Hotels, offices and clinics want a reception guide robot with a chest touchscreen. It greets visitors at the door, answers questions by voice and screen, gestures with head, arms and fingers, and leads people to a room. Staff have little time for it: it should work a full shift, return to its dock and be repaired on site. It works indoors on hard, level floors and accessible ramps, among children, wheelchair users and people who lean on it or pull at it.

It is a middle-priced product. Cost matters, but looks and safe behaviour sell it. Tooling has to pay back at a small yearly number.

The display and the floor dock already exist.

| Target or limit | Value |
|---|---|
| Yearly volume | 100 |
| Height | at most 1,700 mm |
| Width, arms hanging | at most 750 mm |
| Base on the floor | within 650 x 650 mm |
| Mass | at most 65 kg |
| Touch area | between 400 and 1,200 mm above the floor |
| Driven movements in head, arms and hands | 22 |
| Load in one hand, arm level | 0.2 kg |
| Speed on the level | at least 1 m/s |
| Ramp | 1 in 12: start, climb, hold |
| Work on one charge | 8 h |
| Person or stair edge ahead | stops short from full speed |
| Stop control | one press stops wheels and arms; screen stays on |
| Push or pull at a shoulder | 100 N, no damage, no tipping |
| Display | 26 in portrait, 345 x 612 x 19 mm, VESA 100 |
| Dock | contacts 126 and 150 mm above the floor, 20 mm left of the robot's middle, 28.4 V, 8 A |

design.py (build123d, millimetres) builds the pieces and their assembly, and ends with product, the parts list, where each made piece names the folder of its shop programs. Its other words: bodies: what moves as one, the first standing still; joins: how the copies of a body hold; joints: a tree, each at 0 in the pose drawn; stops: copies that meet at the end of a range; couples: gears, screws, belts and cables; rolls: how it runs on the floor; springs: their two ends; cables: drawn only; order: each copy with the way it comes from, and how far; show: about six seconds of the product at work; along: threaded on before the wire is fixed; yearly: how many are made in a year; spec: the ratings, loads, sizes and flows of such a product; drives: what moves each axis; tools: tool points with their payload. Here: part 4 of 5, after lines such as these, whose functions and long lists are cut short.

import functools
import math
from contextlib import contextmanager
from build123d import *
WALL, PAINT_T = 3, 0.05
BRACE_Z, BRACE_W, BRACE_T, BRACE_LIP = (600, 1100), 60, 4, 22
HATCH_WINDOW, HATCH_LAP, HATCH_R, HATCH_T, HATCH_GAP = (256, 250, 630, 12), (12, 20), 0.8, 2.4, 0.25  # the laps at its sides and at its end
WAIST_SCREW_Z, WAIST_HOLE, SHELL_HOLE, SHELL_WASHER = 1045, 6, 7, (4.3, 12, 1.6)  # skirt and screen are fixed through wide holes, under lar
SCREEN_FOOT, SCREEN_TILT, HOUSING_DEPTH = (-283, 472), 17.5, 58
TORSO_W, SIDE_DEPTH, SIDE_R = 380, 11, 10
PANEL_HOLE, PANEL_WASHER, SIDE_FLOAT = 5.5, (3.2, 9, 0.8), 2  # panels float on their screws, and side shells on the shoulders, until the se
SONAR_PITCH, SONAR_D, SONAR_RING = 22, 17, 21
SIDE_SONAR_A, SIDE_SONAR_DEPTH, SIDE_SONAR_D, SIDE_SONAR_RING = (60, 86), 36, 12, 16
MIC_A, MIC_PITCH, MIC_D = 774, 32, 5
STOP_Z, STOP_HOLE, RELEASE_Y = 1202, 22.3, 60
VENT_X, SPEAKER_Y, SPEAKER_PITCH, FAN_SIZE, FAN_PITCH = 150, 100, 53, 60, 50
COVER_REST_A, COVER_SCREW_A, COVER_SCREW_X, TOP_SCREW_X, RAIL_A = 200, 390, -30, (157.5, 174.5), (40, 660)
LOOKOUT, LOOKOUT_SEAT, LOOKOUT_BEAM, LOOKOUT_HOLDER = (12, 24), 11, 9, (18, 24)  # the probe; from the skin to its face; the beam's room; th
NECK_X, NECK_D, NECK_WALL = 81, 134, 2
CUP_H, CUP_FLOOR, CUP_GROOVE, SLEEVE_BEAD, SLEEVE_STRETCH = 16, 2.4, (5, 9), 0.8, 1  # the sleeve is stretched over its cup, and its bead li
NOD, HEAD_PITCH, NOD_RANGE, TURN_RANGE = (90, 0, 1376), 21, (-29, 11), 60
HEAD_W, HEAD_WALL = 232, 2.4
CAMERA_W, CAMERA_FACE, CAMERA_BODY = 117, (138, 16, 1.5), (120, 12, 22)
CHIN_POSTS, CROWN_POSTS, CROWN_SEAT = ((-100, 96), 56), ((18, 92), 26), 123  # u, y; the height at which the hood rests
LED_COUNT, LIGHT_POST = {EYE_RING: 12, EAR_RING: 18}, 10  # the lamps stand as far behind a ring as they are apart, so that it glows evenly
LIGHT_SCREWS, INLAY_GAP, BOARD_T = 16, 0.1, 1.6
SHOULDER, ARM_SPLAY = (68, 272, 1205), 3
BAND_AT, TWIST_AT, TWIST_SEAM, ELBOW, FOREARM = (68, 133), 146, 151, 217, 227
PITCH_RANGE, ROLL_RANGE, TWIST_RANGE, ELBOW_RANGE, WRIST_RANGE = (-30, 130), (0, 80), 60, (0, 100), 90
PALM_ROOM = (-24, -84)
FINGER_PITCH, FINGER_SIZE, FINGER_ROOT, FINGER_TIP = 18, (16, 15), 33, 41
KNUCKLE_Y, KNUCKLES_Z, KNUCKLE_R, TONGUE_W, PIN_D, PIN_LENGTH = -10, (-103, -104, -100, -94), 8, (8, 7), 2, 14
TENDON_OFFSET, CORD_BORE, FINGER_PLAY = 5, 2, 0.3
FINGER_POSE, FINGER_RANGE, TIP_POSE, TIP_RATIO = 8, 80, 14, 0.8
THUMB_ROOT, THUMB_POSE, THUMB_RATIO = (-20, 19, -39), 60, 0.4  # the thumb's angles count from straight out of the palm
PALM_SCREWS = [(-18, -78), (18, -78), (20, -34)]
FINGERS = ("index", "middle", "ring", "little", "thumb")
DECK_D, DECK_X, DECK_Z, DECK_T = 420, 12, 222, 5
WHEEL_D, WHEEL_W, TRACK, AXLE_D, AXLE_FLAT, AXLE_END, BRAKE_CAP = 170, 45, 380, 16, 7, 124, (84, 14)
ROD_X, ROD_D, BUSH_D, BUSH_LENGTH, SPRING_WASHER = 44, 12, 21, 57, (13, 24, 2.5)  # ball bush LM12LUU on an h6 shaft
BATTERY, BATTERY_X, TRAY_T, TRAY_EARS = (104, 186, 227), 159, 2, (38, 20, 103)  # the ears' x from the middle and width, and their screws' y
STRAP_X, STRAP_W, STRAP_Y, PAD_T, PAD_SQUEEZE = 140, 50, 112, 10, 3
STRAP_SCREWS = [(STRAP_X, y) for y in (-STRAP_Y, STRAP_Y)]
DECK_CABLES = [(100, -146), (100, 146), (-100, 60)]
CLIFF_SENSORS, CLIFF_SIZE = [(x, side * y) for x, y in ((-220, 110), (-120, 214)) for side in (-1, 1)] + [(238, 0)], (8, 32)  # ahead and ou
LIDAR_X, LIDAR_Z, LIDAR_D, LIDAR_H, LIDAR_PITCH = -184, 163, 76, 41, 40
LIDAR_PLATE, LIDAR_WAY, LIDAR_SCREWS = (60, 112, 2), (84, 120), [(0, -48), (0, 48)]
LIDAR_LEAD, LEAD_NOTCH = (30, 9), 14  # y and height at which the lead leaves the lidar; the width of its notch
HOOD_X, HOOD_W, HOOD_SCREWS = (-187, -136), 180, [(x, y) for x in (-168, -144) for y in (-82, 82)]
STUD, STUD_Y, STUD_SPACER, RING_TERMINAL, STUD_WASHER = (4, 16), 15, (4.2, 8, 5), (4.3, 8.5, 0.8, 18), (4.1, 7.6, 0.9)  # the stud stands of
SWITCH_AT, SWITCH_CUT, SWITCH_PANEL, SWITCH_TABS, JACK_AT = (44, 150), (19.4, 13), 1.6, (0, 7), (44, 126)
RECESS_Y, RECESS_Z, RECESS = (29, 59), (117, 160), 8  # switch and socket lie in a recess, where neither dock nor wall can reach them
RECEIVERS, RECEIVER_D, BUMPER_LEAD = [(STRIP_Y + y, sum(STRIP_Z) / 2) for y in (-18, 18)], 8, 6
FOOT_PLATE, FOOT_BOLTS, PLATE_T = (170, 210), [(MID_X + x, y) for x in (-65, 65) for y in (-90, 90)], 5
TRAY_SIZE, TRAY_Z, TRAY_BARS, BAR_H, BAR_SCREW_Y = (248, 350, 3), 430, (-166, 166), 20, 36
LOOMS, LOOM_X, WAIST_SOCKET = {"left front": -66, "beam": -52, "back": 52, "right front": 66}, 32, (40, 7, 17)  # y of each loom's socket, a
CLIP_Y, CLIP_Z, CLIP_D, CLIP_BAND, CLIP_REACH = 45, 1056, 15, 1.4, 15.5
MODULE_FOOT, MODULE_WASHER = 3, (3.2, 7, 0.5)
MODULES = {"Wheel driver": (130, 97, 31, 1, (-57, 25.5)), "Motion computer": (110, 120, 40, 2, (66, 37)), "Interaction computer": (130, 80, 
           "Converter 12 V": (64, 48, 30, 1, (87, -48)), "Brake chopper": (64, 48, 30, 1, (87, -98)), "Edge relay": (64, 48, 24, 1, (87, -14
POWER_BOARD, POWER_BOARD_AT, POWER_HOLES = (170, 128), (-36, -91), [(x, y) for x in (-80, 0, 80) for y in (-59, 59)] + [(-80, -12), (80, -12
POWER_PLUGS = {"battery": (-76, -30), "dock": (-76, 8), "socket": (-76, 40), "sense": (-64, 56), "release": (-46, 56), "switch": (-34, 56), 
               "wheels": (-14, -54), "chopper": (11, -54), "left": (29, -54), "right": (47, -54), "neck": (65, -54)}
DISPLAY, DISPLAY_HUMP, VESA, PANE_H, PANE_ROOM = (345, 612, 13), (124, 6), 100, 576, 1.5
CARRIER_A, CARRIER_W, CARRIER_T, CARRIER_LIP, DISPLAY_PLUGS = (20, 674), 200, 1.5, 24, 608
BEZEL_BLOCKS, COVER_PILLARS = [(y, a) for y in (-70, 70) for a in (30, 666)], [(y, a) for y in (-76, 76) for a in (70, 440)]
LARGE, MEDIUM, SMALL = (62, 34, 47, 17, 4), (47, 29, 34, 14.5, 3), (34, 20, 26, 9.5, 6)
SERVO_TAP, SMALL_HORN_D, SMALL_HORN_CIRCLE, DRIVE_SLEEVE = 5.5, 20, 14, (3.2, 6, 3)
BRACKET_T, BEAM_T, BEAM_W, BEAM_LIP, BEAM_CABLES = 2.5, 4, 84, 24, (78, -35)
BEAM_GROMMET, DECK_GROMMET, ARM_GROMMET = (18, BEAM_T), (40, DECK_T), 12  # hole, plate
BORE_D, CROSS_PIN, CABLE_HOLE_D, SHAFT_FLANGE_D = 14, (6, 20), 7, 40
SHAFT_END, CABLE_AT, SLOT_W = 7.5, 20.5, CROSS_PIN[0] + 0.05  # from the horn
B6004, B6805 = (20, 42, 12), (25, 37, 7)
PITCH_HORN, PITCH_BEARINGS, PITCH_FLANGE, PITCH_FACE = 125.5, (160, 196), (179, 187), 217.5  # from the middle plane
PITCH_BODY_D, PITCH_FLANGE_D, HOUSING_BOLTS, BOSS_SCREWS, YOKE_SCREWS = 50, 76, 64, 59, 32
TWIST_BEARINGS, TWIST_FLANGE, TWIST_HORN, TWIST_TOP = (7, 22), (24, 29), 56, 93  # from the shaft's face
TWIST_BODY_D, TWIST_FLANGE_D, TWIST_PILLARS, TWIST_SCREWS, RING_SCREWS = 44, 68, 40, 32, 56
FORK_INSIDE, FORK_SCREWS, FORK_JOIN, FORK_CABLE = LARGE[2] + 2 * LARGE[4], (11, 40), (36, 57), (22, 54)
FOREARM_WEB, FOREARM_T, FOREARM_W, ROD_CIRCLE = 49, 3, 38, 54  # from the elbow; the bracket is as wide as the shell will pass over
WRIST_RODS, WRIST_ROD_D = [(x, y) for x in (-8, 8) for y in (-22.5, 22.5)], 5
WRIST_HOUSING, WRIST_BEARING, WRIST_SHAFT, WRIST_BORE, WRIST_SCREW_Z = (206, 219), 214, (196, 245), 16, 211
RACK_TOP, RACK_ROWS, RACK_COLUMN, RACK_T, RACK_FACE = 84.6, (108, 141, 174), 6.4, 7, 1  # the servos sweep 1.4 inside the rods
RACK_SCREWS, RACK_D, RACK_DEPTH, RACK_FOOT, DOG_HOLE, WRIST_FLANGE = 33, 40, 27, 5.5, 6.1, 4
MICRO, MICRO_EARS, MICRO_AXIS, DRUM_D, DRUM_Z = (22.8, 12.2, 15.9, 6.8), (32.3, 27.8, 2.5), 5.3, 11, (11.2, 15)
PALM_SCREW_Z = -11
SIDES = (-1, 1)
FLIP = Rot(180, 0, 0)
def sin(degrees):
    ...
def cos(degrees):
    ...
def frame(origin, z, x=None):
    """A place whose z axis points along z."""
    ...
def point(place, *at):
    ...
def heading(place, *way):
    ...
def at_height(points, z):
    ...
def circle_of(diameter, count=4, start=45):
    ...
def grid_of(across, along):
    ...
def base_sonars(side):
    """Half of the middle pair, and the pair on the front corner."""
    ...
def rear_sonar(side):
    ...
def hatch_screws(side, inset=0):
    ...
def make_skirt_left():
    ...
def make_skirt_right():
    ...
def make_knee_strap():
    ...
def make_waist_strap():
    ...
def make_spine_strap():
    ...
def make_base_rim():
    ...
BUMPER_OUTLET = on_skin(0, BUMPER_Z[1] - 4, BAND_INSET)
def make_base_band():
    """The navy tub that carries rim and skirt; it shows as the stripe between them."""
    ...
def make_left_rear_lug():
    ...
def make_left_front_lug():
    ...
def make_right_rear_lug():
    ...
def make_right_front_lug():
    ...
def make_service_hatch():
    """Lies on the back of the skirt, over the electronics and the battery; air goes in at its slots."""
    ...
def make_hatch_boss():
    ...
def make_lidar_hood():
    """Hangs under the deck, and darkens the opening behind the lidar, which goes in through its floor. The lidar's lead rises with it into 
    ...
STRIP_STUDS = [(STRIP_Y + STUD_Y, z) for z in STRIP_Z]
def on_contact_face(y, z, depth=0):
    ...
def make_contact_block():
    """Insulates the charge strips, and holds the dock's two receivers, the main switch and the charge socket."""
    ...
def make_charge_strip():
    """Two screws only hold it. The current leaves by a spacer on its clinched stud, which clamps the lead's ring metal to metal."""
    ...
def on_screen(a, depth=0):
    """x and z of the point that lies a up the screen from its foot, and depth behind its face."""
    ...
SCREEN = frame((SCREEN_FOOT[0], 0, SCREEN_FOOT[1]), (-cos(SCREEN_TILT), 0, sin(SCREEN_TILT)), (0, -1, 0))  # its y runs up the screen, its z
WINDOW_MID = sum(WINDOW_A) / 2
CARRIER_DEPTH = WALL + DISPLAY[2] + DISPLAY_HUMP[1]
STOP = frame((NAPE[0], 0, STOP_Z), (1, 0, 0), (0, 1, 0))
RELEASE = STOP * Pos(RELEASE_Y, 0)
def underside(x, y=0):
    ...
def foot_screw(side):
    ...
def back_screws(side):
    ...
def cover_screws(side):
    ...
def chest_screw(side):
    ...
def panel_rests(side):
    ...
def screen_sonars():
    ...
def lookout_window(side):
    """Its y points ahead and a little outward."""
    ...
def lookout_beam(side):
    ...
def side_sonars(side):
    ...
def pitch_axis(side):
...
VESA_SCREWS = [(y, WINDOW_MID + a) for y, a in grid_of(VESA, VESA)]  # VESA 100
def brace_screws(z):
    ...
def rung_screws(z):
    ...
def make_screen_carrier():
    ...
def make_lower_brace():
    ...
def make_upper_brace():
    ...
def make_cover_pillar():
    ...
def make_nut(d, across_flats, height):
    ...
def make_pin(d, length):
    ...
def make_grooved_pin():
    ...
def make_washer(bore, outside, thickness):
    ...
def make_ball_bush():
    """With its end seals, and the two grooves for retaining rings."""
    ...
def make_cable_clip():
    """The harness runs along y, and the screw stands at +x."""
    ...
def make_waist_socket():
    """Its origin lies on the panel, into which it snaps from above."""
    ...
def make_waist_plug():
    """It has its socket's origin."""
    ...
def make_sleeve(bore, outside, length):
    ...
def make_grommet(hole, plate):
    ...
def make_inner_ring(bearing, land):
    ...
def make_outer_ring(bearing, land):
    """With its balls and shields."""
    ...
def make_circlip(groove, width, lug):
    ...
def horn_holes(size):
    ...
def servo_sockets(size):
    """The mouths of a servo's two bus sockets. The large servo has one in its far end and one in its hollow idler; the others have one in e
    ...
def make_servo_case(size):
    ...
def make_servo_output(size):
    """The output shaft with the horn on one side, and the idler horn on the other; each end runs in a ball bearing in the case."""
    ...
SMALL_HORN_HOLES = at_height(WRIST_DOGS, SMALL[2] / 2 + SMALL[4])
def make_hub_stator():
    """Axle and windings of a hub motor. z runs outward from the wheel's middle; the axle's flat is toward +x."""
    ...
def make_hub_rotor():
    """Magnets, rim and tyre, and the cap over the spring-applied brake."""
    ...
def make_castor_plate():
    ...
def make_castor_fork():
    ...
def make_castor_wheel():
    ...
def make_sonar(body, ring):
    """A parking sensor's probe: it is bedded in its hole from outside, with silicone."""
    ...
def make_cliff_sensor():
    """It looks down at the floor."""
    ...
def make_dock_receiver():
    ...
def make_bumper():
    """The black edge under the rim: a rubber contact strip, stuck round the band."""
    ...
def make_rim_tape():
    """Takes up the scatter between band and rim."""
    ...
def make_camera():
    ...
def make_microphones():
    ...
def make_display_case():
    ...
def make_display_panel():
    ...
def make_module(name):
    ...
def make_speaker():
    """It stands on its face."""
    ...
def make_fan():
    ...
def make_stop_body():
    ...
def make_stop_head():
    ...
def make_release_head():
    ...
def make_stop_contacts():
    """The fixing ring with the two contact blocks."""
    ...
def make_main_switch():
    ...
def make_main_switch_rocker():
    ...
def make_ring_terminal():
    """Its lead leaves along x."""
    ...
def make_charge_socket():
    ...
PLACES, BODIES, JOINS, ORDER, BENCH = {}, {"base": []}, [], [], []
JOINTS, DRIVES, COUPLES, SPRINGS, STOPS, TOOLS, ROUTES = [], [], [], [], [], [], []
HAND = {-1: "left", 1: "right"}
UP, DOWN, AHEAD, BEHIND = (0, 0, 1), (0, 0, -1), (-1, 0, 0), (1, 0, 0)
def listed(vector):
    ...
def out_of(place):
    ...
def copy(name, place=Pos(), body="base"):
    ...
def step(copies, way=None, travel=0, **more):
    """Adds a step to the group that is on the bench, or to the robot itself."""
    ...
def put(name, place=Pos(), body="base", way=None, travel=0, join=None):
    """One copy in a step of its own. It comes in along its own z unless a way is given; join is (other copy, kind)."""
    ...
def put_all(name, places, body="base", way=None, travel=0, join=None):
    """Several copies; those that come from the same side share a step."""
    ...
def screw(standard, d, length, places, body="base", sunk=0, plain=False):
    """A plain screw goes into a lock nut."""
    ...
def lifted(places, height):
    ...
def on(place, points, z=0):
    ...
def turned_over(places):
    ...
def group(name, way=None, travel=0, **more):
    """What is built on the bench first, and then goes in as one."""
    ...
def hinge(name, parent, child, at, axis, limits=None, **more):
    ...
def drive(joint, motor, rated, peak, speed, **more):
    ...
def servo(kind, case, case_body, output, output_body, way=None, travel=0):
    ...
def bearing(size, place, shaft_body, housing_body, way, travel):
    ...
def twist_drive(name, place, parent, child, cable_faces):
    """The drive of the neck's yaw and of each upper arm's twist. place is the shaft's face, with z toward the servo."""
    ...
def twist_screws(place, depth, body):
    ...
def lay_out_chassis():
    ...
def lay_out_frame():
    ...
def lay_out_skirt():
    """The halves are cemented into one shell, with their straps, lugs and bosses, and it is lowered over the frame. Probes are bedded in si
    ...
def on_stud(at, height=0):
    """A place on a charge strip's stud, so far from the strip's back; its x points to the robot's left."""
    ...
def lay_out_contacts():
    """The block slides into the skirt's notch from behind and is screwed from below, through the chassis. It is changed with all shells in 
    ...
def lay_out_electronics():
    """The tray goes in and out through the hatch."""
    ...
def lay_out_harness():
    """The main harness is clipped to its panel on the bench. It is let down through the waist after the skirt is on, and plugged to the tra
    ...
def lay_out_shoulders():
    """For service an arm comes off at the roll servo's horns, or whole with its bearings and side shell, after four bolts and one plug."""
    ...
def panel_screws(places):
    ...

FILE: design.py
def lay_out_shells():
    """Lugs, rails and blocks are cemented. Probes, microphones and camera are bedded in silicone, which can be cut free.
    Each side shell is laid to the bezel before its boss is screwed tight, and the other panels are set between them with feelers."""
    with group("screen", AHEAD, 260):
        front, back = SCREEN * Pos(0, 0, -CARRIER_DEPTH), SCREEN * Pos(0, 0, -CARRIER_BACK)
        inward = -out_of(SCREEN)
        put("Screen carrier", SCREEN)
        for name, z in zip(("Lower brace", "Upper brace"), BRACE_Z):
            put(name, way=inward, travel=40)
            screw("ISO7380", 4, 6, on(front, brace_screws(z)))
        put_all("Cover pillar", turned_over(on(back, COVER_PILLARS)), travel=30)
        screw("ISO7380", 4, 8, on(front, COVER_PILLARS))
        glass = SCREEN * Pos(0, WINDOW_MID, -WALL)
        display = [copy("Display", glass), copy("Display panel", glass)]
        step(display, -inward, 20)
        screw("ISO7380", 4, 8, turned_over(on(back, VESA_SCREWS)))
        with group("bezel", -inward, 70):
            bezel = put("Screen bezel", join=(display[0], "glue"))  # its narrow sides are taped to the display's rim
            put_all("Bezel block", on(front, BEZEL_BLOCKS), way=inward, travel=70, join=(bezel, "glue"))
            for side in SIDES:
                holder = put("Lookout holder", lookout_window(side), way=heading(SCREEN, 0, 1, 0), travel=30, join=(bezel, "glue"))
                put("Lookout probe", lookout_beam(side) * Pos(0, 0, -LOOKOUT_SEAT) * FLIP, travel=30, join=(holder, "glue"))
            put_all("Sonar probe", screen_sonars(), travel=20, join=(bezel, "glue"))
        screw("TAPPING", 3.9, 13, turned_over(on(back, BEZEL_BLOCKS)))
        put("Screen rear cover", way=BEHIND, travel=260)
        screw("ISO7380", 4, 8, turned_over(on(SCREEN, COVER_PILLARS, -HOUSING_DEPTH)))
    rungs = [place for z in BRACE_Z for place in lifted(rung_screws(z), PLATE_T)]
    put_all("Large washer", rungs, travel=10)
    screw("ISO7380", 4, 12, lifted(rungs, SHELL_WASHER[2]))
    for side in SIDES:
        name, face = HAND[side], pitch_axis(side) * Pos(0, 0, TORSO_W / 2)
        with group(f"{name} side", (0, side, 0), 70):
            shell = put(f"Side shell {name}")
            lugs = [place * Rot(0, 0, 90 - 90 * side) for place in (foot_screw(side), *cover_screws(side), *panel_rests(side), chest_screw(side), *back_screws(side))]
            put_all("Shell lug", lugs, way=(0, -side, 0), travel=30, join=(shell, "glue"))
            x, z = on_screen(RAIL_A[side < 0])
            put("Lap rail", frame((x, side * (TORSO_W / 2 - WALL), z), heading(SCREEN, 0, side, 0), (0, -side, 0)), way=(0, -side, 0), travel=30, join=(shell, "glue"))
            put_all("Side sonar probe", side_sonars(side), travel=20, join=(shell, "glue"))
        put("Shoulder boss", face, travel=35)
        screw("ISO4762", 3, 12, on(face, circle_of(BOSS_SCREWS, start=0), WALL), sunk=40)
        panel_screws([foot_screw(side), *cover_screws(side)])
    with group("chest", UP, 200):
        chest = put("Chest shell")
        put("Microphone array", SCREEN * Pos(0, MIC_A, -WALL), way=-out_of(SCREEN), travel=20, join=(chest, "glue"))
    put("Collar", travel=80)
    screw("ISO4762", 3, 8, turned_over(on(NECK_TWIST, circle_of(RING_SCREWS, 2, 90), TWIST_FLANGE[0] - WALL)), sunk=65)
    panel_screws([chest_screw(side) for side in SIDES])
    for k, place in enumerate(WAIST_SOCKETS.values(), 1):
        put("Waist plug", place, travel=18, join=(f"Waist socket-{k}", "snap"))
    with group("back", heading(chest_screw(1), 0, 1, 0), 220):  # its top edge slides in under the collar
        put("Back shell")
        for name, y, pitch, length, flange in (("Speaker", -SPEAKER_Y, SPEAKER_PITCH, 10, 2), ("Fan", 0, FAN_PITCH, 25, 15), ("Speaker", SPEAKER_Y, SPEAKER_PITCH, 10, 2)):
            outside = underside(VENT_X, y)
            inside = outside * Pos(0, 0, -WALL) * FLIP
            put(name, inside, travel=40)
            screw("ISO7380", 3, length, on(outside, grid_of(pitch, pitch)), plain=True)
            put_all("Lock nut M3", on(inside, grid_of(pitch, pitch), flange), travel=8)
        for name, place, stroke in (("Stop button", STOP, 5), ("Release button", RELEASE, 3)):
            step([copy(name, place), copy(f"{name} head", place, name.lower())], BEHIND, 20)
            put(f"{name} contacts", place, way=AHEAD, travel=20)
            JOINTS.append({"name": name.lower(), "type": "slide", "on": "base", "moves": name.lower(), "at": listed(place.position), "axis": list(AHEAD), "range": [0, stroke]})
    panel_screws([place for side in SIDES for place in back_screws(side)])


def lay_out_battery():
    """It is changed through the hatch, with the robot standing."""
    step([copy("Battery", Pos(BATTERY_X, 0, CHASSIS_TOP + TRAY_T))], path=[[0, 0, BATTERY[2] + 5], [200, 0, 0]])
    with group("battery strap", UP, 100):
        strap = put("Battery strap", Pos(STRAP_X, 0, DECK_TOP))
        put("Battery pad", Pos(STRAP_X, 0, BATTERY_TOP - PAD_SQUEEZE), way=DOWN, travel=45, join=(strap, "glue"))
    screw("ISO4762", 6, 16, at_height(STRAP_SCREWS, DECK_TOP + TRAY_T), sunk=60)
    put("Service hatch", way=BEHIND, travel=40)
    screw("TAPPING", 2.9, 13, [place for side in SIDES for place in hatch_screws(side, -HATCH_GAP - HATCH_T - 2 * PAINT_T)])


NOD_SERVO = HEAD * frame((0, 0, 0), (0, 1, 0), DOWN)


def light_board_place(place):
    return HEAD * place * Pos(0, 0, VISOR_GAP - LIGHT_POST - BOARD_T)


def lay_out_head():
    floor, crown, plate_top = Pos(NECK_X, 0, NECK_FLOOR), out_of(HEAD), PLATE_W + BRACKET_T
    for name in HAND.values():
        put(f"{name.capitalize()} neck bracket", floor, "neck", travel=60)
    screw("ISO7380", 3, 8, on(floor, circle_of(TWIST_SCREWS), BRACKET_T), "neck")
    pair = servo("Medium", NOD_SERVO, "head", NOD_SERVO, "neck", UP, 50)
    screw("ISO7380", 3, 8, [NOD_SERVO * place for place in lifted(horn_holes(MEDIUM), BRACKET_T)], "neck")
    cup = put("Neck cup", floor * Pos(0, 0, BRACKET_T), "neck", travel=170)
    screw("ISO4762", 2.5, 6, on(floor, SLEEVE_HOLES, BRACKET_T + CUP_FLOOR), "neck", sunk=20)
    put("Neck sleeve", floor * Pos(0, 0, BRACKET_T), "neck", travel=170, join=(cup, "snap"))
    with group("chin", crown, 70):
        put("Head plate", HEAD * Pos(0, 0, PLATE_W), "head")
        put_all("Crown pillar", on(HEAD, CROWN_SCREWS, plate_top), "head", travel=10)
        screw("ISO7380", 4, 12, turned_over(on(HEAD, CROWN_SCREWS, PLATE_W)), "head")
        put_all("Chin pillar", turned_over(on(HEAD, CHIN_SCREWS, PLATE_W)), "head", travel=10)
        screw("ISO7380", 4, 12, on(HEAD, CHIN_SCREWS, plate_top), "head")
        put("Head chin", HEAD, "head", -crown, 70)
        screw("ISO7380", 4, 12, turned_over(on(HEAD, CHIN_SCREWS, CHIN_W)), "head")
    screw("ISO7380", 3, 6, [NOD_SERVO * place for place in lifted(end_holes(MEDIUM), BRACKET_T)], "head")
    with group("hood", crown, 130):
        hood = put("Head hood", HEAD, "head")
        put("Depth camera", HEAD * CAMERA, "head", travel=30, join=(hood, "glue"))
        visor = put("Visor", HEAD, "head", heading(HEAD, -1, 0, 0), 310, (hood, "glue"))
        for (place, _), name in zip(LIGHTS, ("Eye", "Eye", "Ear", "Ear")):
            back, screws = light_board_place(place), circle_of(LIGHT_SCREWS, 2, 0)
            ring = put(f"{name} ring", HEAD * place * Pos(0, 0, VISOR_GAP), "head", travel=10, join=(visor, "glue"))
            disc = put(f"{name} disc", HEAD * place * Pos(0, 0, VISOR_GAP), "head", travel=10, join=(ring, "glue"))
            put_all("Light post", turned_over(on(back, screws, BOARD_T)), "head", travel=12, join=(disc, "glue"))
            put(f"{name} board", back, "head", -out_of(back), 12)
            screw("TAPPING", 2.2, 6.5, turned_over(on(back, screws)), "head")
    screw("ISO7380", 4, 12, on(HEAD, CROWN_SCREWS, CROWN_SEAT + HEAD_WALL), "head")
    hinge("neck pitch", "neck", "head", NOD, (0, 1, 0), [limit + HEAD_PITCH for limit in NOD_RANGE])
    drive("neck pitch", pair, 3, 4.5, 45)


def for_side(place, side):
    """A place in the left hand, or its mirror image in the right one."""
    if side < 0:
        return place
    at, z, x = place.position, out_of(place), heading(place, 1, 0, 0)
    return frame((at.X, -at.Y, at.Z), (z.X, -z.Y, z.Z), (-x.X, x.Y, -x.Z))


def arm_frames(side):
    """The shoulder's cap, the shoulder's fork, the twist shaft's face, the elbow's fork, the forearm and the wrist."""
    centre, inward = Pos(SHOULDER[0], side * SHOULDER[1], SHOULDER[2]), Rot(0, 0, 90 + 90 * side)
    upper = centre * Rot(side * ARM_SPLAY, 0, 0)
    fork, forearm = upper * frame((0, 0, 0), DOWN, (0, 1, 0)), upper * Pos(0, 0, -ELBOW)
    return centre * inward, fork, fork * Pos(0, 0, TWIST_AT) * FLIP, forearm * inward, forearm, forearm * Pos(0, 0, -FOREARM)


def roll_servo(side):
    """In both arms its idler faces forward."""
    return arm_frames(side)[0] * ROLL_SERVO * (FLIP if side > 0 else Pos())


def finger_frames(side, k):
    """The knuckle, the root and the tip of a finger."""
    knuckle = arm_frames(side)[5] * for_side(KNUCKLES[k], side)
    root = knuckle * Rot(THUMB_POSE if k == 4 else FINGER_POSE, 0, 0)
    return knuckle, root, root * Pos(0, 0, -FINGER_ROOT) * Rot(THUMB_POSE * THUMB_RATIO if k == 4 else TIP_POSE, 0, 0)


def pin_place(joint):
    return joint * ALONG_PIN * Pos(0, 0, -PIN_LENGTH / 2)


def lay_out_hand(side, motors):
    name, wrist = HAND[side], arm_frames(side)[5]
    body, palmward = f"{name} hand", heading(wrist, 0, -side, 0)
    palm = put(f"{name.capitalize()} palm", wrist, body, -out_of(wrist), 25)
    screw("ISO7380", 4, 8, [wrist * for_side(across(PALM_SCREW_Z, PALM_SEAT), side)], body, sunk=5)
    for k, (finger, motor) in enumerate(zip(FINGERS, motors)):
        (knuckle, root, tip), joint, thumb = finger_frames(side, k), f"{name} {finger}", k == 4
        if thumb:
            put(f"{name.capitalize()} hand back", wrist, body, -palmward, 30)
            screw("TAPPING", 2.9, 9.5, [wrist * for_side(frame((x, KNUCKLE_Y + PALM_FLOOR, z), (0, 1, 0)), side) for x, z in PALM_SCREWS], body, sunk=22)
        with group(joint, palmward if thumb else (heading(wrist, 0, 0, -0.3) - palmward).normalized(), 30):
            first = put("Finger root", root, joint)
            put("Finger tip", tip, f"{joint} tip", -out_of(tip), 20)
            put("Finger pin", pin_place(tip), joint, travel=18, join=(first, "glue"))
            if not thumb:
                put("Finger pin", pin_place(knuckle), body, travel=14)
        if thumb:
            put("Finger pin", pin_place(knuckle), body, heading(wrist, -1, 0, 0), 24, (palm, "glue"))
        pose, follow, axis = THUMB_POSE if thumb else FINGER_POSE, THUMB_RATIO if thumb else TIP_RATIO, heading(knuckle, 1, 0, 0)
        limits, drum = (-pose, FINGER_RANGE - pose), PLACES["Finger servo drum"][int(motor[1].split("-")[1]) - 1]
        hinge(joint, body, joint, knuckle.position, axis, limits, **({"after": {f"{name} thumb": -THUMB_POSE}} if k < 2 else {}))  # these two close past an open thumb
        hinge(f"{joint} tip", joint, f"{joint} tip", tip.position, axis, [round(limit * follow, 1) for limit in limits])
        hinge(f"{joint} drum", body, f"{joint} drum", drum.position, out_of(drum))
        # A free tip follows in the ratio of the return cord's two lengths; on an object it curls on by itself
        COUPLES.append({"follows": f"{joint} tip", "drive": joint, "ratio": follow, "cable": True})
        COUPLES.append({"follows": f"{joint} drum", "drive": joint, "ratio": round(TENDON_OFFSET * (1 + follow) / (DRUM_D / 2 - 1), 2), "cable": True})
        drive(joint, motor, 0.2, 0.3, 150)
    TOOLS.append({"on": palm, "at": listed(point(wrist, 0, 0, KNUCKLES_Z[1])), "payload_kg": 0.2})


def lay_out_forearm(side):
    name, (*_, fork, forearm, wrist) = HAND[side], arm_frames(side)
    body, hand, up = f"{name} forearm", f"{name} hand", out_of(forearm)
    put("Forearm bracket", forearm, body)
    wrist_motor = servo("Small", forearm * WRIST_SERVO, body, forearm * WRIST_SERVO, hand, -up, 20)
    screw("ISO7380", 3, 8, on(forearm, WRIST_SERVO_SCREWS, -FOREARM_WEB), body)
    dogs = [forearm * WRIST_SERVO * place for place in SMALL_HORN_HOLES]
    put_all("Drive sleeve", dogs, hand, travel=8)
    screw("ISO7380", 3, 8, lifted(dogs, DRIVE_SLEEVE[2]), hand)
    put_all("Forearm rod", on(forearm, WRIST_RODS, -WRIST_HOUSING[0]), body, -up, 40)
    screw("ISO7380", 3, 10, on(forearm, WRIST_RODS, -FOREARM_WEB), body)
    elbow_motor = servo("Medium", forearm * ELBOW_SERVO, body, forearm * ELBOW_SERVO, f"{name} elbow", up, 40)
    screw("ISO7380", 3, 8, [forearm * ELBOW_SERVO * place for face in SIDES for place in lifted(side_holes_of(MEDIUM, face), FOREARM_T)], body)
    with group(f"{name} wrist", -up, 130):
        put("Finger rack", forearm, hand)
        put("Finger supply", forearm * SUPPLY_PLACE, hand, travel=35)
        motors = []
        for finger, place in zip(FINGERS, MICRO_PLACES):
            motors.append([copy("Finger servo", forearm * place, hand), copy("Finger servo drum", forearm * place * Pos(MICRO_AXIS, 0, 0), f"{name} {finger} drum")])
            step(motors[-1], out_of(forearm * place), 35)
        screw("TAPPING", 2.2, 9.5, [forearm * hole for place in [SUPPLY_PLACE, *MICRO_PLACES] for hole in micro_screws(place)], hand)
        shaft = put("Wrist shaft", forearm, hand, -up, 10)
        screw("TAPPING", 2.2, 9.5, turned_over(on(forearm, circle_of(RACK_SCREWS), -WRIST_FLANGE - WRIST_SHAFT[0])), hand)
        with group(f"{name} wrist bearing", -up, 45):
            housing = put("Wrist housing", forearm, body)
            inner, outer = bearing(6805, forearm * Pos(0, 0, -WRIST_BEARING), hand, body, up, 20)
            JOINS.extend([[outer, housing, "press"], [inner, shaft, "press"]])
        put("Circlip 25", forearm * Pos(0, 0, -WRIST_BEARING - 0.05) * FLIP, hand, travel=35, join=(shaft, "snap"))
    screw("ISO4762", 3, 20, turned_over(on(forearm, WRIST_RODS, -WRIST_HOUSING[1])), body)
    put("Forearm shell", forearm, body, travel=250)
    screw("ISO10642", 3, 8, [forearm * place for place in lifted(FOREARM_SCREWS, forearm_radius(WRIST_SCREW_Z) - 0.15)], body)
    put_all("Elbow spacer", [fork * frame((0, face * (FORK_INSIDE / 2 - ELBOW_SPACER), 0), (0, face, 0), UP) for face in SIDES], f"{name} elbow", travel=12)
    lay_out_hand(side, motors)
    hinge(f"{name} elbow", f"{name} elbow", body, forearm.position, heading(forearm, 0, 1, 0), ELBOW_RANGE)
    hinge(f"{name} wrist", body, hand, wrist.position, up * side, (-WRIST_RANGE, WRIST_RANGE))
    drive(f"{name} elbow", elbow_motor, 3, 4.5, 90)
    drive(f"{name} wrist", wrist_motor, 1, 1.5, 120)


def close_fork(place, body, screwed, plain):
    put(screwed, place, body, heading(place, 0, 1, 0), 50)
    screw("ISO4762", 2.5, 6, [place * pad for pad in lifted(FORK_PADS, 3.5)], body, sunk=10)
    put(plain, place * Rot(0, 0, 180), body, heading(place, 0, -1, 0), 50)
    screw("TAPPING", 2.2, 9.5, [place * boss for boss in lifted(FORK_JOINS, 3)], body, sunk=24)


def lay_out_arm(side):
    name, (cap, fork, twist, elbow_fork, *_) = HAND[side], arm_frames(side)
    shoulder, upper, elbow, outward, down = f"{name} shoulder", f"{name} upper arm", f"{name} elbow", (0, side, 0), out_of(fork)
    put("Shoulder yoke", cap, shoulder, outward, 25)
    screw("ISO4762", 4, 10, [cap * place for place in YOKE_BOLTS], shoulder, sunk=40)
    roll_motor = servo("Large", roll_servo(side), shoulder, fork * frame((0, 0, 0), (0, 1, 0), UP), upper, outward, 50)
    flanges = [cap * ROLL_SERVO * place for face in SIDES for place in lifted(side_holes_of(LARGE, face), BRACKET_T)]
    screw("ISO7380", 3, 6, flanges[:4] + flanges[6:], shoulder)
    put("Shoulder cap", cap, shoulder, outward, 75)
    screw("ISO4762", 3, 10, lifted(flanges[4:6], 3), shoulder, sunk=18)
    with group(f"{name} arm", down, 70):
        put("Shoulder bracket", fork, upper)
        twist_motor = twist_drive(f"{name} twist", twist, upper, elbow, [-1])
        twist_screws(twist, BRACKET_T, upper)
        put("Arm band", twist * Pos(0, 0, TWIST_AT - BAND_AT[1]), upper, down, 90)
        put("Twist ring", twist, upper, down, 35)
        screw("ISO4762", 3, 8, turned_over(on(twist, circle_of(RING_SCREWS, 2, 90), TWIST_FLANGE[0] - WALL)), upper, sunk=25)
        put_all("Elbow bracket", [elbow_fork, elbow_fork * Rot(0, 0, 180)], elbow, down, 15)
        screw("ISO7380", 3, 8, turned_over(on(twist, circle_of(TWIST_SCREWS), -BRACKET_T)), elbow)
        with group(f"{name} forearm", down, 70):
            lay_out_forearm(side)
        screw("ISO7380", 3, 16, [elbow_fork * place for place in HORN_SCREWS], elbow)
        put_all("Bracket grommet", [elbow_fork * frame((0, -FORK_INSIDE / 2, z), (0, -1, 0)) for z in FORK_CABLE], elbow, travel=8)
        close_fork(elbow_fork, elbow, "Elbow inner shell", "Elbow outer shell")
    screw("ISO7380", 3, 8, [fork * place for place in HORN_SCREWS], upper)
    close_fork(fork, upper, "Shoulder rear shell", "Shoulder front shell")
    hinge(f"{name} shoulder roll", shoulder, upper, cap.position, (side, 0, 0), [limit - ARM_SPLAY for limit in ROLL_RANGE])
    hinge(f"{name} twist", upper, elbow, twist.position, down * side, (-TWIST_RANGE, TWIST_RANGE))
    drive(f"{name} shoulder roll", roll_motor, 8, 12, 60)
    drive(f"{name} twist", twist_motor, 3, 4.5, 90)


def lay_out_lidar():
    """It goes in from below, and is changed with all shells in place."""
    seat = Pos(LIDAR_X, 0, LIDAR_Z)
    with group("lidar", DOWN, 200):
        put("Lidar plate", seat)
        put("Lidar", seat, travel=10)
        screw("ISO7380", 3, 8, turned_over(on(seat, grid_of(LIDAR_PITCH, LIDAR_PITCH), -LIDAR_PLATE[2])))
    screw("TAPPING", 2.9, 9.5, turned_over(on(seat, LIDAR_SCREWS, -LIDAR_PLATE[2])))


lay_out_chassis()
lay_out_frame()
lay_out_skirt()
lay_out_contacts()
lay_out_electronics()
lay_out_harness()
lay_out_shoulders()
lay_out_shells()
lay_out_battery()
lay_out_head()
for arm_side in SIDES:
    lay_out_arm(arm_side)
lay_out_lidar()


# ================================================================ Cables and tendons

def route(d, finish, *stops):
    """A stop is (body, point); a bare point lies on the base."""
    stops = [stop if isinstance(stop[0], str) else ("base", stop) for stop in stops]
    points = [Vector(at) for _, at in stops]
    ways = [(points[k] - points[max(k - 1, 0)]).normalized() if k else Vector() for k in range(len(points))] + [Vector()]
    ROUTES.append({"d": d, "finish": finish, "through": [[body, listed(at), listed((ways[k] + ways[k + 1]).normalized())] for k, ((body, _), at) in enumerate(zip(stops, points))]})


def via(body, place, *points):
    return [(body, tuple(point(place, *at))) for at in points]


def socket(name, k):
    """The first two points of a lead that leaves a unit on the tray."""
    return via("base", TRAY * Pos(*MODULES[name][4], TRAY_SIZE[2]) * module_sockets(name)[k], (0, 0, -5), (0, 0, 22))


def plug(name, x=0, y=0):
    return via("base", TRAY * Pos(*POWER_BOARD_AT, TRAY_SIZE[2] + 5 + BOARD_T) * Pos(*POWER_PLUGS[name]), (x, y, 0), (x, y, 45))


POLES_TAKEN = dict.fromkeys(LOOMS, 0)


def up_the_waist(d, finish, start, loom, *onward):
    """A lead of the main harness, from the tray through a clip to the next poles of a waist socket, and the loom's lead that goes on from its plug."""
    k, y, height = POLES_TAKEN[loom], LOOMS[loom], WAIST_SOCKET[2]
    POLES_TAKEN[loom] += 1
    x, lane = 4.4 * k - 15.4, (abs(y) - 46 + 3 * k) * math.copysign(1, y)
    clip = point(CLIPS[y > 0], 4 * cos(47 * lane), 0, CLIP_D / 2 + CLIP_BAND + 4 * sin(47 * lane))
    route(d, finish, *start, (85, lane, 600), (52, lane, 700), *[(clip.X, clip.Y, CLIP_Z + rise) for rise in (-30, 8)], *via("base", WAIST_SOCKETS[loom], (x / 2 - 8, -y / 8, -23), (x, 0, -14), (x, 0, -height / 2)))
    route(d, finish, *via("base", WAIST_SOCKETS[loom], (x, 0, height), (x, 0, height + 8)), *onward)


def through_deck(k, x=0, y=0):
    return [(DECK_CABLES[k][0] + x, DECK_CABLES[k][1] + y, z) for z in (DECK_Z - 16, DECK_TOP + 16)]


def round_the_post(side, lane):
    """From a front loom's plug, forward to the back of the screen."""
    return [(x, side * (y + 2.5 * lane), z) for x, y, z in ((46, 79, 1130), (12, 82, 1112), (-28, 66, 1086))]


def round_the_battery(side, lane):
    """From the back of the base, past the battery and up through the deck."""
    x, y = circle_of(16, 7)[lane]
    return [(222, side * 102, 132 + 4 * lane), (160, side * 150, 165 + 4 * lane), *through_deck(side > 0, x + 3, y), (96 + x / 3, side * 110 + y, 300)]

def through_twist(place, child, face):
    """Into a twist shaft's cross hole, and out at its face."""
    z = TWIST_HORN - CABLE_AT
    return via(child, place, (0, 20 * face, z + 0.3), (0, 13 * face, z), (0, 6.5 * face, z - 0.5), (1.5 * face, face, z - 4.5), (3 * face, -2 * face, z - 13), (3 * face, -face, 8), (3 * face, 0, -3))


def bus_socket(body, place, size, k, out=6):
    return via(body, place * servo_sockets(size)[k], (0, 0, -3), (0, 0, out))


def twist_loop(place, parent, child):
    """From a twist servo's flank into its shaft. The loop hangs free, and is 14 longer than the shaft's range asks."""
    return [*bus_socket(parent, twist_servo(place), MEDIUM, 1), *via(parent, place, (-11, -29, 73), (-9, -35, 64), (-5, -35.5, 52), (-1, -29, 41)), *through_twist(place, child, -1)]


BLACK, RED, GREY = "black rubber", "red rubber", "grey rubber"  # sheathed cable or a minus core, a plus core, a data cable
BUS_D = 4  # a servo bus: two cores of 0.5 mm2 and a twisted pair, in silicone, with a keyed plug at each end


def wire_base():
    terminals = BATTERY_X + BATTERY[0] / 4
    for colour, pole in ((RED, 3.6), (BLACK, -3.6)):
        route(5, colour, (terminals + pole, -60, BATTERY_TOP), (terminals + pole, -62, BATTERY_TOP + 22), (165 + pole, -104, BATTERY_TOP + 17 + pole), (108, -108, 309 + pole), *plug("battery", y=pole)[::-1])
    route(3, GREY, (terminals, 60, BATTERY_TOP), (terminals, 60, BATTERY_TOP + 25), (120, 70, 380), *socket("Motion computer", 5)[::-1])
    for k, side in enumerate(SIDES):
        route(7, BLACK, *via(f"{HAND[side]} carrier", Pos(0, 0, AXLE_Z), (0, side * (AXLE_END + 4), 0), (0, side * (AXLE_END - 6), 1), (2, side * 106, 8)), (10, side * 98, 114), (30, side * 100, 150), (75, side * 122, 180),
              *through_deck(k, -11), (100, side * 90, 320), *socket("Wheel driver", k)[::-1])
    leads = [(colour, via("base", on_stud(at, STUD_SPACER[2]), (RING_TERMINAL[3], 0, 2), (26, 0, 6), (32, 0, 30), (42, 0, 46)), plug("dock", y=pole)) for colour, at, pole in zip((BLACK, RED), STRIP_STUDS, (-2.5, 2.5))]
    recessed = [(BLACK, JACK_AT, RECESS + 13, plug("socket"))] + [(RED, (SWITCH_AT[0] + tab, SWITCH_AT[1]), RECESS + 20, plug("switch", side * 2)) for side, tab in zip(SIDES, SWITCH_TABS)]
    leads += [(colour, via("base", on_contact_face(*at), (0, 0, -depth), (0, 0, -42), (-12, 0, -52)), end) for colour, at, depth, end in recessed]
    for k, (colour, start, end) in enumerate(leads):
        route(3, colour, *start, *round_the_battery(-1, k), *end[::-1])
    under_tray = [(-60, 22, 243), (20, 22, 241), (70, 22, 243)]
    slack = [(-122, 28, 150), (-104, 28, 106), (-70, 36, 102), (-66, 48, 140), (-100, 58, 180)]  # lets the lidar down through the chassis
    route(4, BLACK, *[(x, LIDAR_LEAD[0], LIDAR_Z + LIDAR_LEAD[1]) for x in (LIDAR_X + 23, HOOD_X[1] + 4)], *slack, *through_deck(2, -8), *under_tray, (96, 20, 330), *socket("Motion computer", 0)[::-1])
    *cliff_leads, rear_cliff = [[(x, y, CHASSIS_TOP + 8), (0.99 * x, 0.99 * y, CHASSIS_TOP + 14), (0.95 * x, 0.95 * y, CHASSIS_TOP + 18)] for x, y in CLIFF_SENSORS]
    ahead = [via("base", place, (0, 0, -16), (0, 0, -45)) for side in SIDES for place in base_sonars(side)] + [[*lead, (-136, math.copysign(95, lead[0][1]), 128)] for lead in cliff_leads]
    for k, start in enumerate(ahead):
        route(2.5, BLACK, *start, (-135, 36 + 4 * k, 140), *through_deck(2, 3 + k % 2 * 3, 2.5 * k - 9), *[(x, y - 6 - 3 * k, z) for x, y, z in under_tray], (98, 30 + 3 * k, 330), *socket("Sensor controller", 1 + k)[::-1])
    behind = [(side, via("base", rear_sonar(side), (0, 0, -16), (0, 0, -30))) for side in SIDES] + [(1, via("base", on_contact_face(*at), (0, 0, -12), (0, 0, -42), (12, 0, -52))) for at in RECEIVERS]
    for k, (side, start) in enumerate([*behind, (1, [*rear_cliff, (226, 60, 116)])]):
        route(2.5, BLACK, *start, *round_the_battery(side, k + 5 * (side < 0))[k < 2:], *socket("Sensor controller", 11 + k)[::-1])
    route(2.5, BLACK, *via("base", BUMPER_OUTLET, (0, 0, 0), (0, 0, -8)), (262, 10, 38), (258.5, 38, 70), (257, 40, 92), (240, 42, 99), (226, 46, 108), *round_the_battery(1, 5), *socket("Edge relay", 3)[::-1])
    for d, colour, start, end in ((7, BLACK, plug("wheels"), socket("Wheel driver", 9)), (5, BLACK, plug("12 V"), socket("Converter 12 V", 0)), (5, BLACK, plug("chopper"), socket("Brake chopper", 0)),
                                  (4, BLACK, socket("Converter 12 V", 1), socket("Motion computer", 7)), (4, GREY, socket("Motion computer", 1), socket("Wheel driver", 5)),
                                  (4, GREY, socket("Motion computer", 6), socket("Sensor controller", 0)), (4, BLACK, socket("Converter 12 V", 2), socket("Interaction computer", 9)),
                                  (5, GREY, socket("Motion computer", 2), socket("Interaction computer", 0)), (4, GREY, socket("Motion computer", 3), plug("data")), (3, GREY, socket("Motion computer", 4), plug("sense")),
                                  (4, BLACK, socket("Edge relay", 0), plug("edge")), (3, BLACK, socket("Edge relay", 1), socket("Wheel driver", 6)), (3, GREY, socket("Edge relay", 2), socket("Sensor controller", 16))):
        route(d, colour, *start, *end[::-1])


def wire_torso():
    for side, (d, colour, start) in zip(SIDES, ((6, GREY, socket("Interaction computer", 2)), (4, BLACK, socket("Converter 12 V", 3)))):
        front, y = f"{HAND[side]} front", -22 * side
        up_the_waist(d, colour, start, front, *round_the_post(side, 0), *via("base", SCREEN, (y, 625, -42), (y, DISPLAY_PLUGS, -26), (y, DISPLAY_PLUGS, -WALL - DISPLAY[2])))
        ends = [via("base", place, (0, 0, -30), (0, 0, -16)) for place in [place for place in screen_sonars() if place.position.Y * side > 0] + side_sonars(side)]
        ends.append(via("base", lookout_beam(side) * Pos(0, 0, -LOOKOUT_SEAT - LOOKOUT[1]), (0, 0, -7), (0, 0, 0)))
        for k, end in enumerate(ends):
            up_the_waist(2.5, BLACK, socket("Sensor controller", 22 + 5 * (side > 0) + k), front, *round_the_post(side, 2 + k),
                         *via("base", SCREEN, (-side * (112 + 4 * k), 590, -52), (-side * (116 + 4 * k), 470, -40), (-side * (116 + 4 * k), 130, -40)), *end)
        up_the_waist(3, BLACK, socket("Interaction computer", 6 + side), "back", (94, 30 + 25 * side, 1132), (104, side * 85, 1124), *via("base", underside(VENT_X, side * SPEAKER_Y), (0, 22.5, -WALL - 28)))
    up_the_waist(3, BLACK, socket("Interaction computer", 8), "right front", *round_the_post(1, 7)[:2], *via("base", SCREEN, (-60, 695, -42), (-44, MIC_A - 20, -22), (-44, MIC_A, -WALL - 5)))
    for start, y, block_at in ((plug("stop"), 4, -12), (socket("Wheel driver", 7), -12, 12)):
        up_the_waist(4, BLACK, start, "back", (100, y + 30, 1138), (128, y, 1150), (160, y, STOP_Z + block_at), *via("base", STOP, (y / 2, block_at, -47)))
    for start, y, block_at in ((plug("release"), 56, -12), (socket("Wheel driver", 8), 46, 12)):
        up_the_waist(3, BLACK, start, "back", (100, y, 1138), (128, y, 1148), (160, RELEASE_Y, STOP_Z + block_at), *via("base", RELEASE, (0, block_at, -47)))
    for colour, y in ((RED, -3), (BLACK, -1)):
        up_the_waist(1.5, colour, socket("Motion computer", 8), "back", (98, y + 24, 1122), (108, y, 1102), *via("base", underside(VENT_X, y), (0, 30, -WALL - 8)))


def wire_head():
    def beam(x):
        return [(BEAM_CABLES[0] + x, BEAM_CABLES[1], z) for z in (BEAM_Z - 16, BEAM_Z + 6)]

    up_the_waist(BUS_D, BLACK, plug("neck"), "beam", *beam(-3), *via("base", NECK_TWIST, (-8, 32, 83), (-10.5, 27, 77.5)), *bus_socket("base", twist_servo(NECK_TWIST), MEDIUM, 0)[::-1])
    route(BUS_D, BLACK, *twist_loop(NECK_TWIST, "base", "neck"), ("neck", (NOD[0] + 14, 10, NOD[2] - 50)), *via("head", HEAD, (30, 8, -14), (33, 3, 1), (28, 0, 9)), *bus_socket("head", NOD_SERVO, MEDIUM, 0)[::-1])
    into_head = [*beam(3), *via("base", NECK_TWIST, (6, 40, 74), (6, 42, 58), (3, 37, 45), (0, 29, 38)), *through_twist(NECK_TWIST, "neck", 1), ("neck", (NOD[0] + 14, -8, NOD[2] - 50)), *via("head", HEAD, (38, -8, 5), (42, -8, 50))]
    # The leads of camera and lights end in plugs of 6 x 3 at most, which pass the shaft's cable hole.
    up_the_waist(3, BLACK, socket("Interaction computer", 4), "beam", *into_head, *via("head", HEAD, (10, 0, 95), (-55, 0, CAMERA_W - 3)), *via("head", HEAD * CAMERA, (0, 0, -CAMERA_BODY[2])))
    for colour, x in ((RED, -1), (BLACK, 1)):
        ins, outs = ([via("head", light_board_place(place), (-side * x, side * 3.6, 0), (-side * x, side * 3.6, -18)) for place, _ in LIGHTS] for side in SIDES)
        up_the_waist(1.2, colour, socket("Motion computer", 9), "beam", *into_head, *via("head", HEAD, (55, -40, 58)), *ins[2][::-1])
        route(1.2, colour, *outs[2], *via("head", HEAD, (20, -80, 58), (-110, -70, 56)), *ins[0][::-1])
        route(1.2, colour, *outs[0], *ins[1][::-1])
        route(1.2, colour, *outs[1], *via("head", HEAD, (-110, 70, 56), (20, 80, 58)), *ins[3][::-1])


def along_finger(side, k, face):
    """From the palm to a finger's tip. A braided tendon on the palm's side closes the finger, and a polyurethane cord on the back opens it.
    The cord is knotted at the mouth of the palm's slot, stretched by a tenth, and bonded in the root and in the tip."""
    (knuckle, root, tip), finger, y = finger_frames(side, k), f"{HAND[side]} {FINGERS[k]}", face * TENDON_OFFSET
    halfway = knuckle * Rot((THUMB_POSE if k == 4 else FINGER_POSE) / 2, 0, 0)
    return [*via(f"{HAND[side]} hand", knuckle, (0, y, CORD_SLOT - 1), (0, y, 4)), *via(f"{HAND[side]} hand", halfway, (0, 1.05 * y, 0)), *via(finger, root, (0, y, -4), (0, y, 4 - FINGER_ROOT)),
            *via(f"{finger} tip", tip, (0, y, -3), (0, face * (TENDON_OFFSET - 0.6), -16))]


def wire_arm(side):
    name, axis, (cap, fork, twist, elbow_fork, forearm, wrist) = HAND[side], pitch_axis(side), arm_frames(side)
    shoulder, upper, elbow, lower, hand = (f"{name} {link}" for link in ("shoulder", "upper arm", "elbow", "forearm", "hand"))
    (near, far), ahead, z = FORK_CABLE, -side, PITCH_HORN + CABLE_AT
    up_the_waist(BUS_D, BLACK, plug(name), "beam", (68, 46 * side - 26, 1136), (68, side * 86, 1136), *bus_socket("base", pitch_servo(side), LARGE, 0, 12)[::-1])
    # Each loop hangs free from its socket to its bush, and is longer than the joint's range asks: by 20 at the shoulder, by 12 at the wrist. The elbow's is longest as drawn.
    route(BUS_D, BLACK, *bus_socket("base", pitch_servo(side), LARGE, 1, 12),
          *via("base", axis, *[(up, ahead * out, along) for up, out, along in ((0, 5, 58), (0, 15, 54), (0, 26, 58), (3, 31, 72), (15, 30, 100), (29, 28, 122), (27, 38, 138), (11, 34, z))]),
          *via(shoulder, axis, *[(0, ahead * out, along) for out, along in ((20, z), (12, z), (7, z), (3, z + 1.5), (-1, z + 6), (-4, z + 16), (-1, z + 40), (0, PITCH_FACE))]), *bus_socket(shoulder, roll_servo(side), LARGE, 0)[::-1])
    route(BUS_D, BLACK, *bus_socket(shoulder, roll_servo(side), LARGE, 1, 7), *via(upper, fork, (0, -31, 1.5), (0, -36, 6.5), (0, -38, 14), (0, -38, 40), (-4, -37, 52), (-9.5, -33, 63), (-11, -27, 68.5)),
          *bus_socket(upper, twist_servo(twist), MEDIUM, 0)[::-1])
    route(BUS_D, BLACK, *twist_loop(twist, upper, elbow),
          *via(elbow, elbow_fork, (0, -4, 61), (0, -11, 57), (0, -20, 56), (0, -25, far + 1.5), (0, -33, far - 1.2), (0, -36.8, far - 8), (0, -36.8, near + 8), (0, -33, near + 1.2), (0, -25, near - 1.5)),
          *via(lower, forearm, (-8, side * 14, 22), (-19, side * 7, 20), (-29, side * 3, 11), (-32.5, 0, 0), (-28, 0, -8.5)), *bus_socket(lower, forearm * ELBOW_SERVO, MEDIUM, 0)[::-1])
    route(BUS_D, BLACK, *bus_socket(lower, forearm * ELBOW_SERVO, MEDIUM, 1), *via(lower, forearm, (27.5, -1, -16), (30, -4, -27), (26, -13, -40), (19, -23, -51), (16, -22.5, -60.5)),
          *bus_socket(lower, forearm * WRIST_SERVO, SMALL, 0)[::-1])
    route(BUS_D, BLACK, *bus_socket(lower, forearm * WRIST_SERVO, SMALL, 1), *via(lower, forearm, (20, 21, -67), (26, 15, -73), (28, 6, -81), (23, 1, -81.5), (17, 6, -81.5)),
          *via(hand, forearm, (11, 13.5, -81.5), (RACK_COLUMN, 16.5, -85), (RACK_COLUMN, 16, -101)), *via(hand, forearm * SUPPLY_PLACE, (0, 0, MICRO_EARS[2] + 6), (0, 0, MICRO_EARS[2] - 3)))
    back = RACK_FACE - MICRO[2]
    for first, second in zip([SUPPLY_PLACE, *MICRO_PLACES], MICRO_PLACES):
        (x, high), (to, low) = ((math.copysign(2.5, place.position.X), place.position.Z) for place in (first, second))
        route(3, BLACK, *via(hand, forearm, (x, back, high - 4), (x, back - 1.8, high - 9), (to, back - 1.8, low + 9), (to, back, low + 4)))
    for k, (finger, motor) in enumerate(zip(FINGERS, MICRO_PLACES)):
        drum = point(motor, MICRO_AXIS, 0, sum(DRUM_Z) / 2)
        x = drum.X - math.copysign(DRUM_D / 2 - 0.7, drum.X)
        past_drums = [(x / 2, RACK_FACE + 16.5, drum.Z - 9), (x / 2, RACK_FACE + 16.5, -178)] if drum.Z > -RACK_ROWS[-1] else []
        route(0.6, "white cord", *via(f"{name} {finger} drum", forearm, (x, drum.Y, drum.Z)), *via(hand, forearm, *past_drums, (x, 15 - k, -186), (x, 6 + k, RACK_FOOT - WRIST_SHAFT[0]), (x, 1.5 + k, -WRIST_SHAFT[0])),
              *via(hand, wrist, (x, side * (4 - k), PALM_ROOM[0] - 2)), *along_finger(side, k, 1))
        route(1.5, "white rubber", *along_finger(side, k, -1))


wire_base()
wire_torso()
wire_head()
for arm_side in SIDES:
    wire_arm(arm_side)


def copies(name, piece):
    return [place * piece for place in PLACES[name]]


if __name__ == "__main__":
    assembly = Compound(children=[
        *copies("Chassis plate", make_chassis_plate()),  # Chassis plate
        *copies("Castor plate", make_castor_plate()),  # Castor plate
        *copies("Castor fork", make_castor_fork()),  # Castor fork
        *copies("Castor wheel", make_castor_wheel()),  # Castor wheel
        *copies("Cliff sensor", make_cliff_sensor()),  # Cliff sensor
        *copies("Sensor nut", make_nut(8, 13, 4)),  # Sensor nut
        *copies("Battery strap", make_battery_strap()),  # Battery strap
        *copies("Battery pad", make_battery_pad()),  # Battery pad
        *copies("Battery liner", make_battery_liner()),  # Battery liner
        *copies("Wheel carrier", make_wheel_carrier()),  # Wheel carrier
        *copies("Guide bush", make_ball_bush()),  # Guide bush
        *copies("Guide rod", make_guide_rod()),  # Guide rod
        *copies("Hub motor stator", make_hub_stator()),  # Hub motor stator
        *copies("Hub motor wheel", make_hub_rotor()),  # Hub motor wheel
        *copies("Axle clamp", make_axle_clamp()),  # Axle clamp
        *copies("Seat washer", make_washer(*SPRING_WASHER)),  # Seat washer
        *copies("Wheel spring", make_wheel_spring()),  # Wheel spring
        *copies("Deck pillar", make_deck_pillar()),  # Deck pillar
        *copies("Band pillar", make_band_pillar()),  # Band pillar
        *copies("Base band", make_base_band()),  # Base band
        *copies("Bumper", make_bumper()),  # Bumper
        *copies("Rim tape", make_rim_tape()),  # Rim tape
        *copies("Base rim", make_base_rim()),  # Base rim
        *copies("Contact block", make_contact_block()),  # Contact block
        *copies("Charge strip", make_charge_strip()),  # Charge strip
        *copies("Terminal stud", make_pin(*STUD)),  # Terminal stud
        *copies("Terminal spacer", make_sleeve(*STUD_SPACER)),  # Terminal spacer
        *copies("Ring terminal", make_ring_terminal()),  # Ring terminal
        *copies("Terminal washer", make_washer(*STUD_WASHER)),  # Terminal washer
        *copies("Terminal nut", make_nut(4, 7, 3.2)),  # Terminal nut
        *copies("Dock receiver", make_dock_receiver()),  # Dock receiver
        *copies("Main switch", make_main_switch()),  # Main switch
        *copies("Main switch rocker", make_main_switch_rocker()),  # Main switch rocker
        *copies("Charge socket", make_charge_socket()),  # Charge socket
        *copies("Socket nut", make_nut(8, 13, 4)),  # Socket nut
        *copies("Deck", make_deck()),  # Deck
        *copies("Deck grommet", make_grommet(*DECK_GROMMET)),  # Deck grommet
        *copies("Bump stop", make_bump_stop()),  # Bump stop
        *copies("Lidar hood", make_lidar_hood()),  # Lidar hood
        *copies("Foot plate", make_foot_plate()),  # Foot plate
        *copies("Post", make_post()),  # Post
        *copies("Gusset", make_gusset()),  # Gusset
        *copies("Waist stud", make_waist_stud()),  # Waist stud
        *copies("Rung", make_rung()),  # Rung
        *copies("Tray bar", make_tray_bar()),  # Tray bar
        *copies("Post cap", make_post_cap()),  # Post cap
        *copies("Top plate", make_top_plate()),  # Top plate
        *copies("Lock nut M8", make_nut(8, 13, 9.2)),  # Lock nut M8
        *copies("Electronics tray", make_electronics_tray()),  # Electronics tray
        *copies("Wheel driver", make_module("Wheel driver")),  # Wheel driver
        *copies("Motion computer", make_module("Motion computer")),  # Motion computer
        *copies("Interaction computer", make_module("Interaction computer")),  # Interaction computer
        *copies("Converter 12 V", make_module("Converter 12 V")),  # Converter 12 V
        *copies("Brake chopper", make_module("Brake chopper")),  # Brake chopper
        *copies("Edge relay", make_module("Edge relay")),  # Edge relay
        *copies("Sensor controller", make_module("Sensor controller")),  # Sensor controller
        *copies("Washer M3", make_washer(*MODULE_WASHER)),  # Washer M3
        *copies("Board spacer", make_sleeve(3.2, 6, 5)),  # Board spacer
        *copies("Power board", make_power_board()),  # Power board
        *copies("Waist panel", make_waist_panel()),  # Waist panel
        *copies("Waist socket", make_waist_socket()),  # Waist socket
        *copies("Waist plug", make_waist_plug()),  # Waist plug
        *copies("Lock nut M5", make_nut(5, 8, 6.2)),  # Lock nut M5
        *copies("Cable clip", make_cable_clip()),  # Cable clip
        *copies("Shoulder beam", make_shoulder_beam()),  # Shoulder beam
        *copies("Beam grommet", make_grommet(*BEAM_GROMMET)),  # Beam grommet
        *copies("Large servo", make_servo_case(LARGE)),  # Large servo
        *copies("Large servo output", make_servo_output(LARGE)),  # Large servo output
        *copies("Coupler", make_coupler()),  # Coupler
        *copies("Pitch housing", make_pitch_housing()),  # Pitch housing
        *copies("Bearing 6004 inner ring", make_inner_ring(B6004, 27)),  # Bearing 6004 inner ring
        *copies("Bearing 6004 outer ring", make_outer_ring(B6004, 27)),  # Bearing 6004 outer ring
        *copies("Pitch shaft", make_pitch_shaft()),  # Pitch shaft
        *copies("Pitch spacer", make_pitch_spacer()),  # Pitch spacer
        *copies("Circlip 20", make_circlip(19, 2.6, 4)),  # Circlip 20
        *copies("Cross pin", make_grooved_pin()),  # Cross pin
        *copies("Cable bush", make_sleeve(4.6, CABLE_HOLE_D - 0.1, 6)),  # Cable bush
        *copies("Twist housing", make_twist_housing()),  # Twist housing
        *copies("Bearing 6805 inner ring", make_inner_ring(B6805, 28.8)),  # Bearing 6805 inner ring
        *copies("Bearing 6805 outer ring", make_outer_ring(B6805, 28.8)),  # Bearing 6805 outer ring
        *copies("Twist shaft", make_twist_shaft()),  # Twist shaft
        *copies("Twist spacer", make_twist_spacer()),  # Twist spacer
        *copies("Circlip 25", make_circlip(23.9, 3, 4.4)),  # Circlip 25
        *copies("Twist pillar", make_twist_pillar()),  # Twist pillar
        *copies("Medium servo", make_servo_case(MEDIUM)),  # Medium servo
        *copies("Medium servo output", make_servo_output(MEDIUM)),  # Medium servo output
        *copies("Skirt left", make_skirt_left()),  # Skirt left
        *copies("Left rear lug", make_left_rear_lug()),  # Left rear lug
        *copies("Left front lug", make_left_front_lug()),  # Left front lug
        *copies("Hatch boss", make_hatch_boss()),  # Hatch boss
        *copies("Sonar probe", make_sonar(SONAR_D, SONAR_RING)),  # Sonar probe
        *copies("Skirt right", make_skirt_right()),  # Skirt right
        *copies("Right rear lug", make_right_rear_lug()),  # Right rear lug
        *copies("Right front lug", make_right_front_lug()),  # Right front lug
        *copies("Knee strap", make_knee_strap()),  # Knee strap
        *copies("Waist strap", make_waist_strap()),  # Waist strap
        *copies("Spine strap", make_spine_strap()),  # Spine strap
        *copies("Large washer", make_washer(*SHELL_WASHER)),  # Large washer
        *copies("Screen carrier", make_screen_carrier()),  # Screen carrier
        *copies("Lower brace", make_lower_brace()),  # Lower brace
        *copies("Upper brace", make_upper_brace()),  # Upper brace
        *copies("Cover pillar", make_cover_pillar()),  # Cover pillar
        *copies("Display", make_display_case()),  # Display
        *copies("Display panel", make_display_panel()),  # Display panel
        *copies("Screen bezel", make_screen_bezel()),  # Screen bezel
        *copies("Bezel block", make_bezel_block()),  # Bezel block
        *copies("Lookout holder", make_lookout_holder()),  # Lookout holder
        *copies("Lookout probe", make_pin(*LOOKOUT)),  # Lookout probe
        *copies("Panel washer", make_washer(*PANEL_WASHER)),  # Panel washer
        *copies("Screen rear cover", make_screen_rear_cover()),  # Screen rear cover
        *copies("Side shell left", make_side_shell_left()),  # Side shell left
        *copies("Shell lug", make_shell_lug()),  # Shell lug
        *copies("Lap rail", make_lap_rail()),  # Lap rail
        *copies("Side sonar probe", make_sonar(SIDE_SONAR_D, SIDE_SONAR_RING)),  # Side sonar probe
        *copies("Shoulder boss", make_shoulder_boss()),  # Shoulder boss
        *copies("Side shell right", make_side_shell_right()),  # Side shell right
        *copies("Chest shell", make_chest_shell()),  # Chest shell
        *copies("Microphone array", make_microphones()),  # Microphone array
        *copies("Collar", make_collar()),  # Collar
        *copies("Back shell", make_back_shell()),  # Back shell
        *copies("Speaker", make_speaker()),  # Speaker
        *copies("Lock nut M3", make_nut(3, 5.5, 4)),  # Lock nut M3
        *copies("Fan", make_fan()),  # Fan
        *copies("Stop button", make_stop_body()),  # Stop button
        *copies("Stop button head", make_stop_head()),  # Stop button head
        *copies("Stop button contacts", make_stop_contacts()),  # Stop button contacts
        *copies("Release button", make_stop_body()),  # Release button
        *copies("Release button head", make_release_head()),  # Release button head
        *copies("Release button contacts", make_stop_contacts()),  # Release button contacts
        *copies("Service hatch", make_service_hatch()),  # Service hatch
        *copies("Left neck bracket", make_left_neck_bracket()),  # Left neck bracket
        *copies("Right neck bracket", make_right_neck_bracket()),  # Right neck bracket
        *copies("Neck cup", make_neck_cup()),  # Neck cup
        *copies("Neck sleeve", make_neck_sleeve()),  # Neck sleeve
        *copies("Head plate", make_head_plate()),  # Head plate
        *copies("Crown pillar", make_crown_pillar()),  # Crown pillar
        *copies("Chin pillar", make_chin_pillar()),  # Chin pillar
        *copies("Head chin", make_head_chin()),  # Head chin
        *copies("Head hood", make_head_hood()),  # Head hood
        *copies("Depth camera", make_camera()),  # Depth camera
        *copies("Visor", make_visor()),  # Visor
        *copies("Eye ring", make_eye_ring()),  # Eye ring
        *copies("Eye disc", make_eye_disc()),  # Eye disc
        *copies("Ear disc", make_ear_disc()),  # Ear disc
        *copies("Light post", make_light_post()),  # Light post
        *copies("Eye board", make_eye_board()),  # Eye board
        *copies("Ear ring", make_ear_ring()),  # Ear ring
        *copies("Ear board", make_ear_board()),  # Ear board
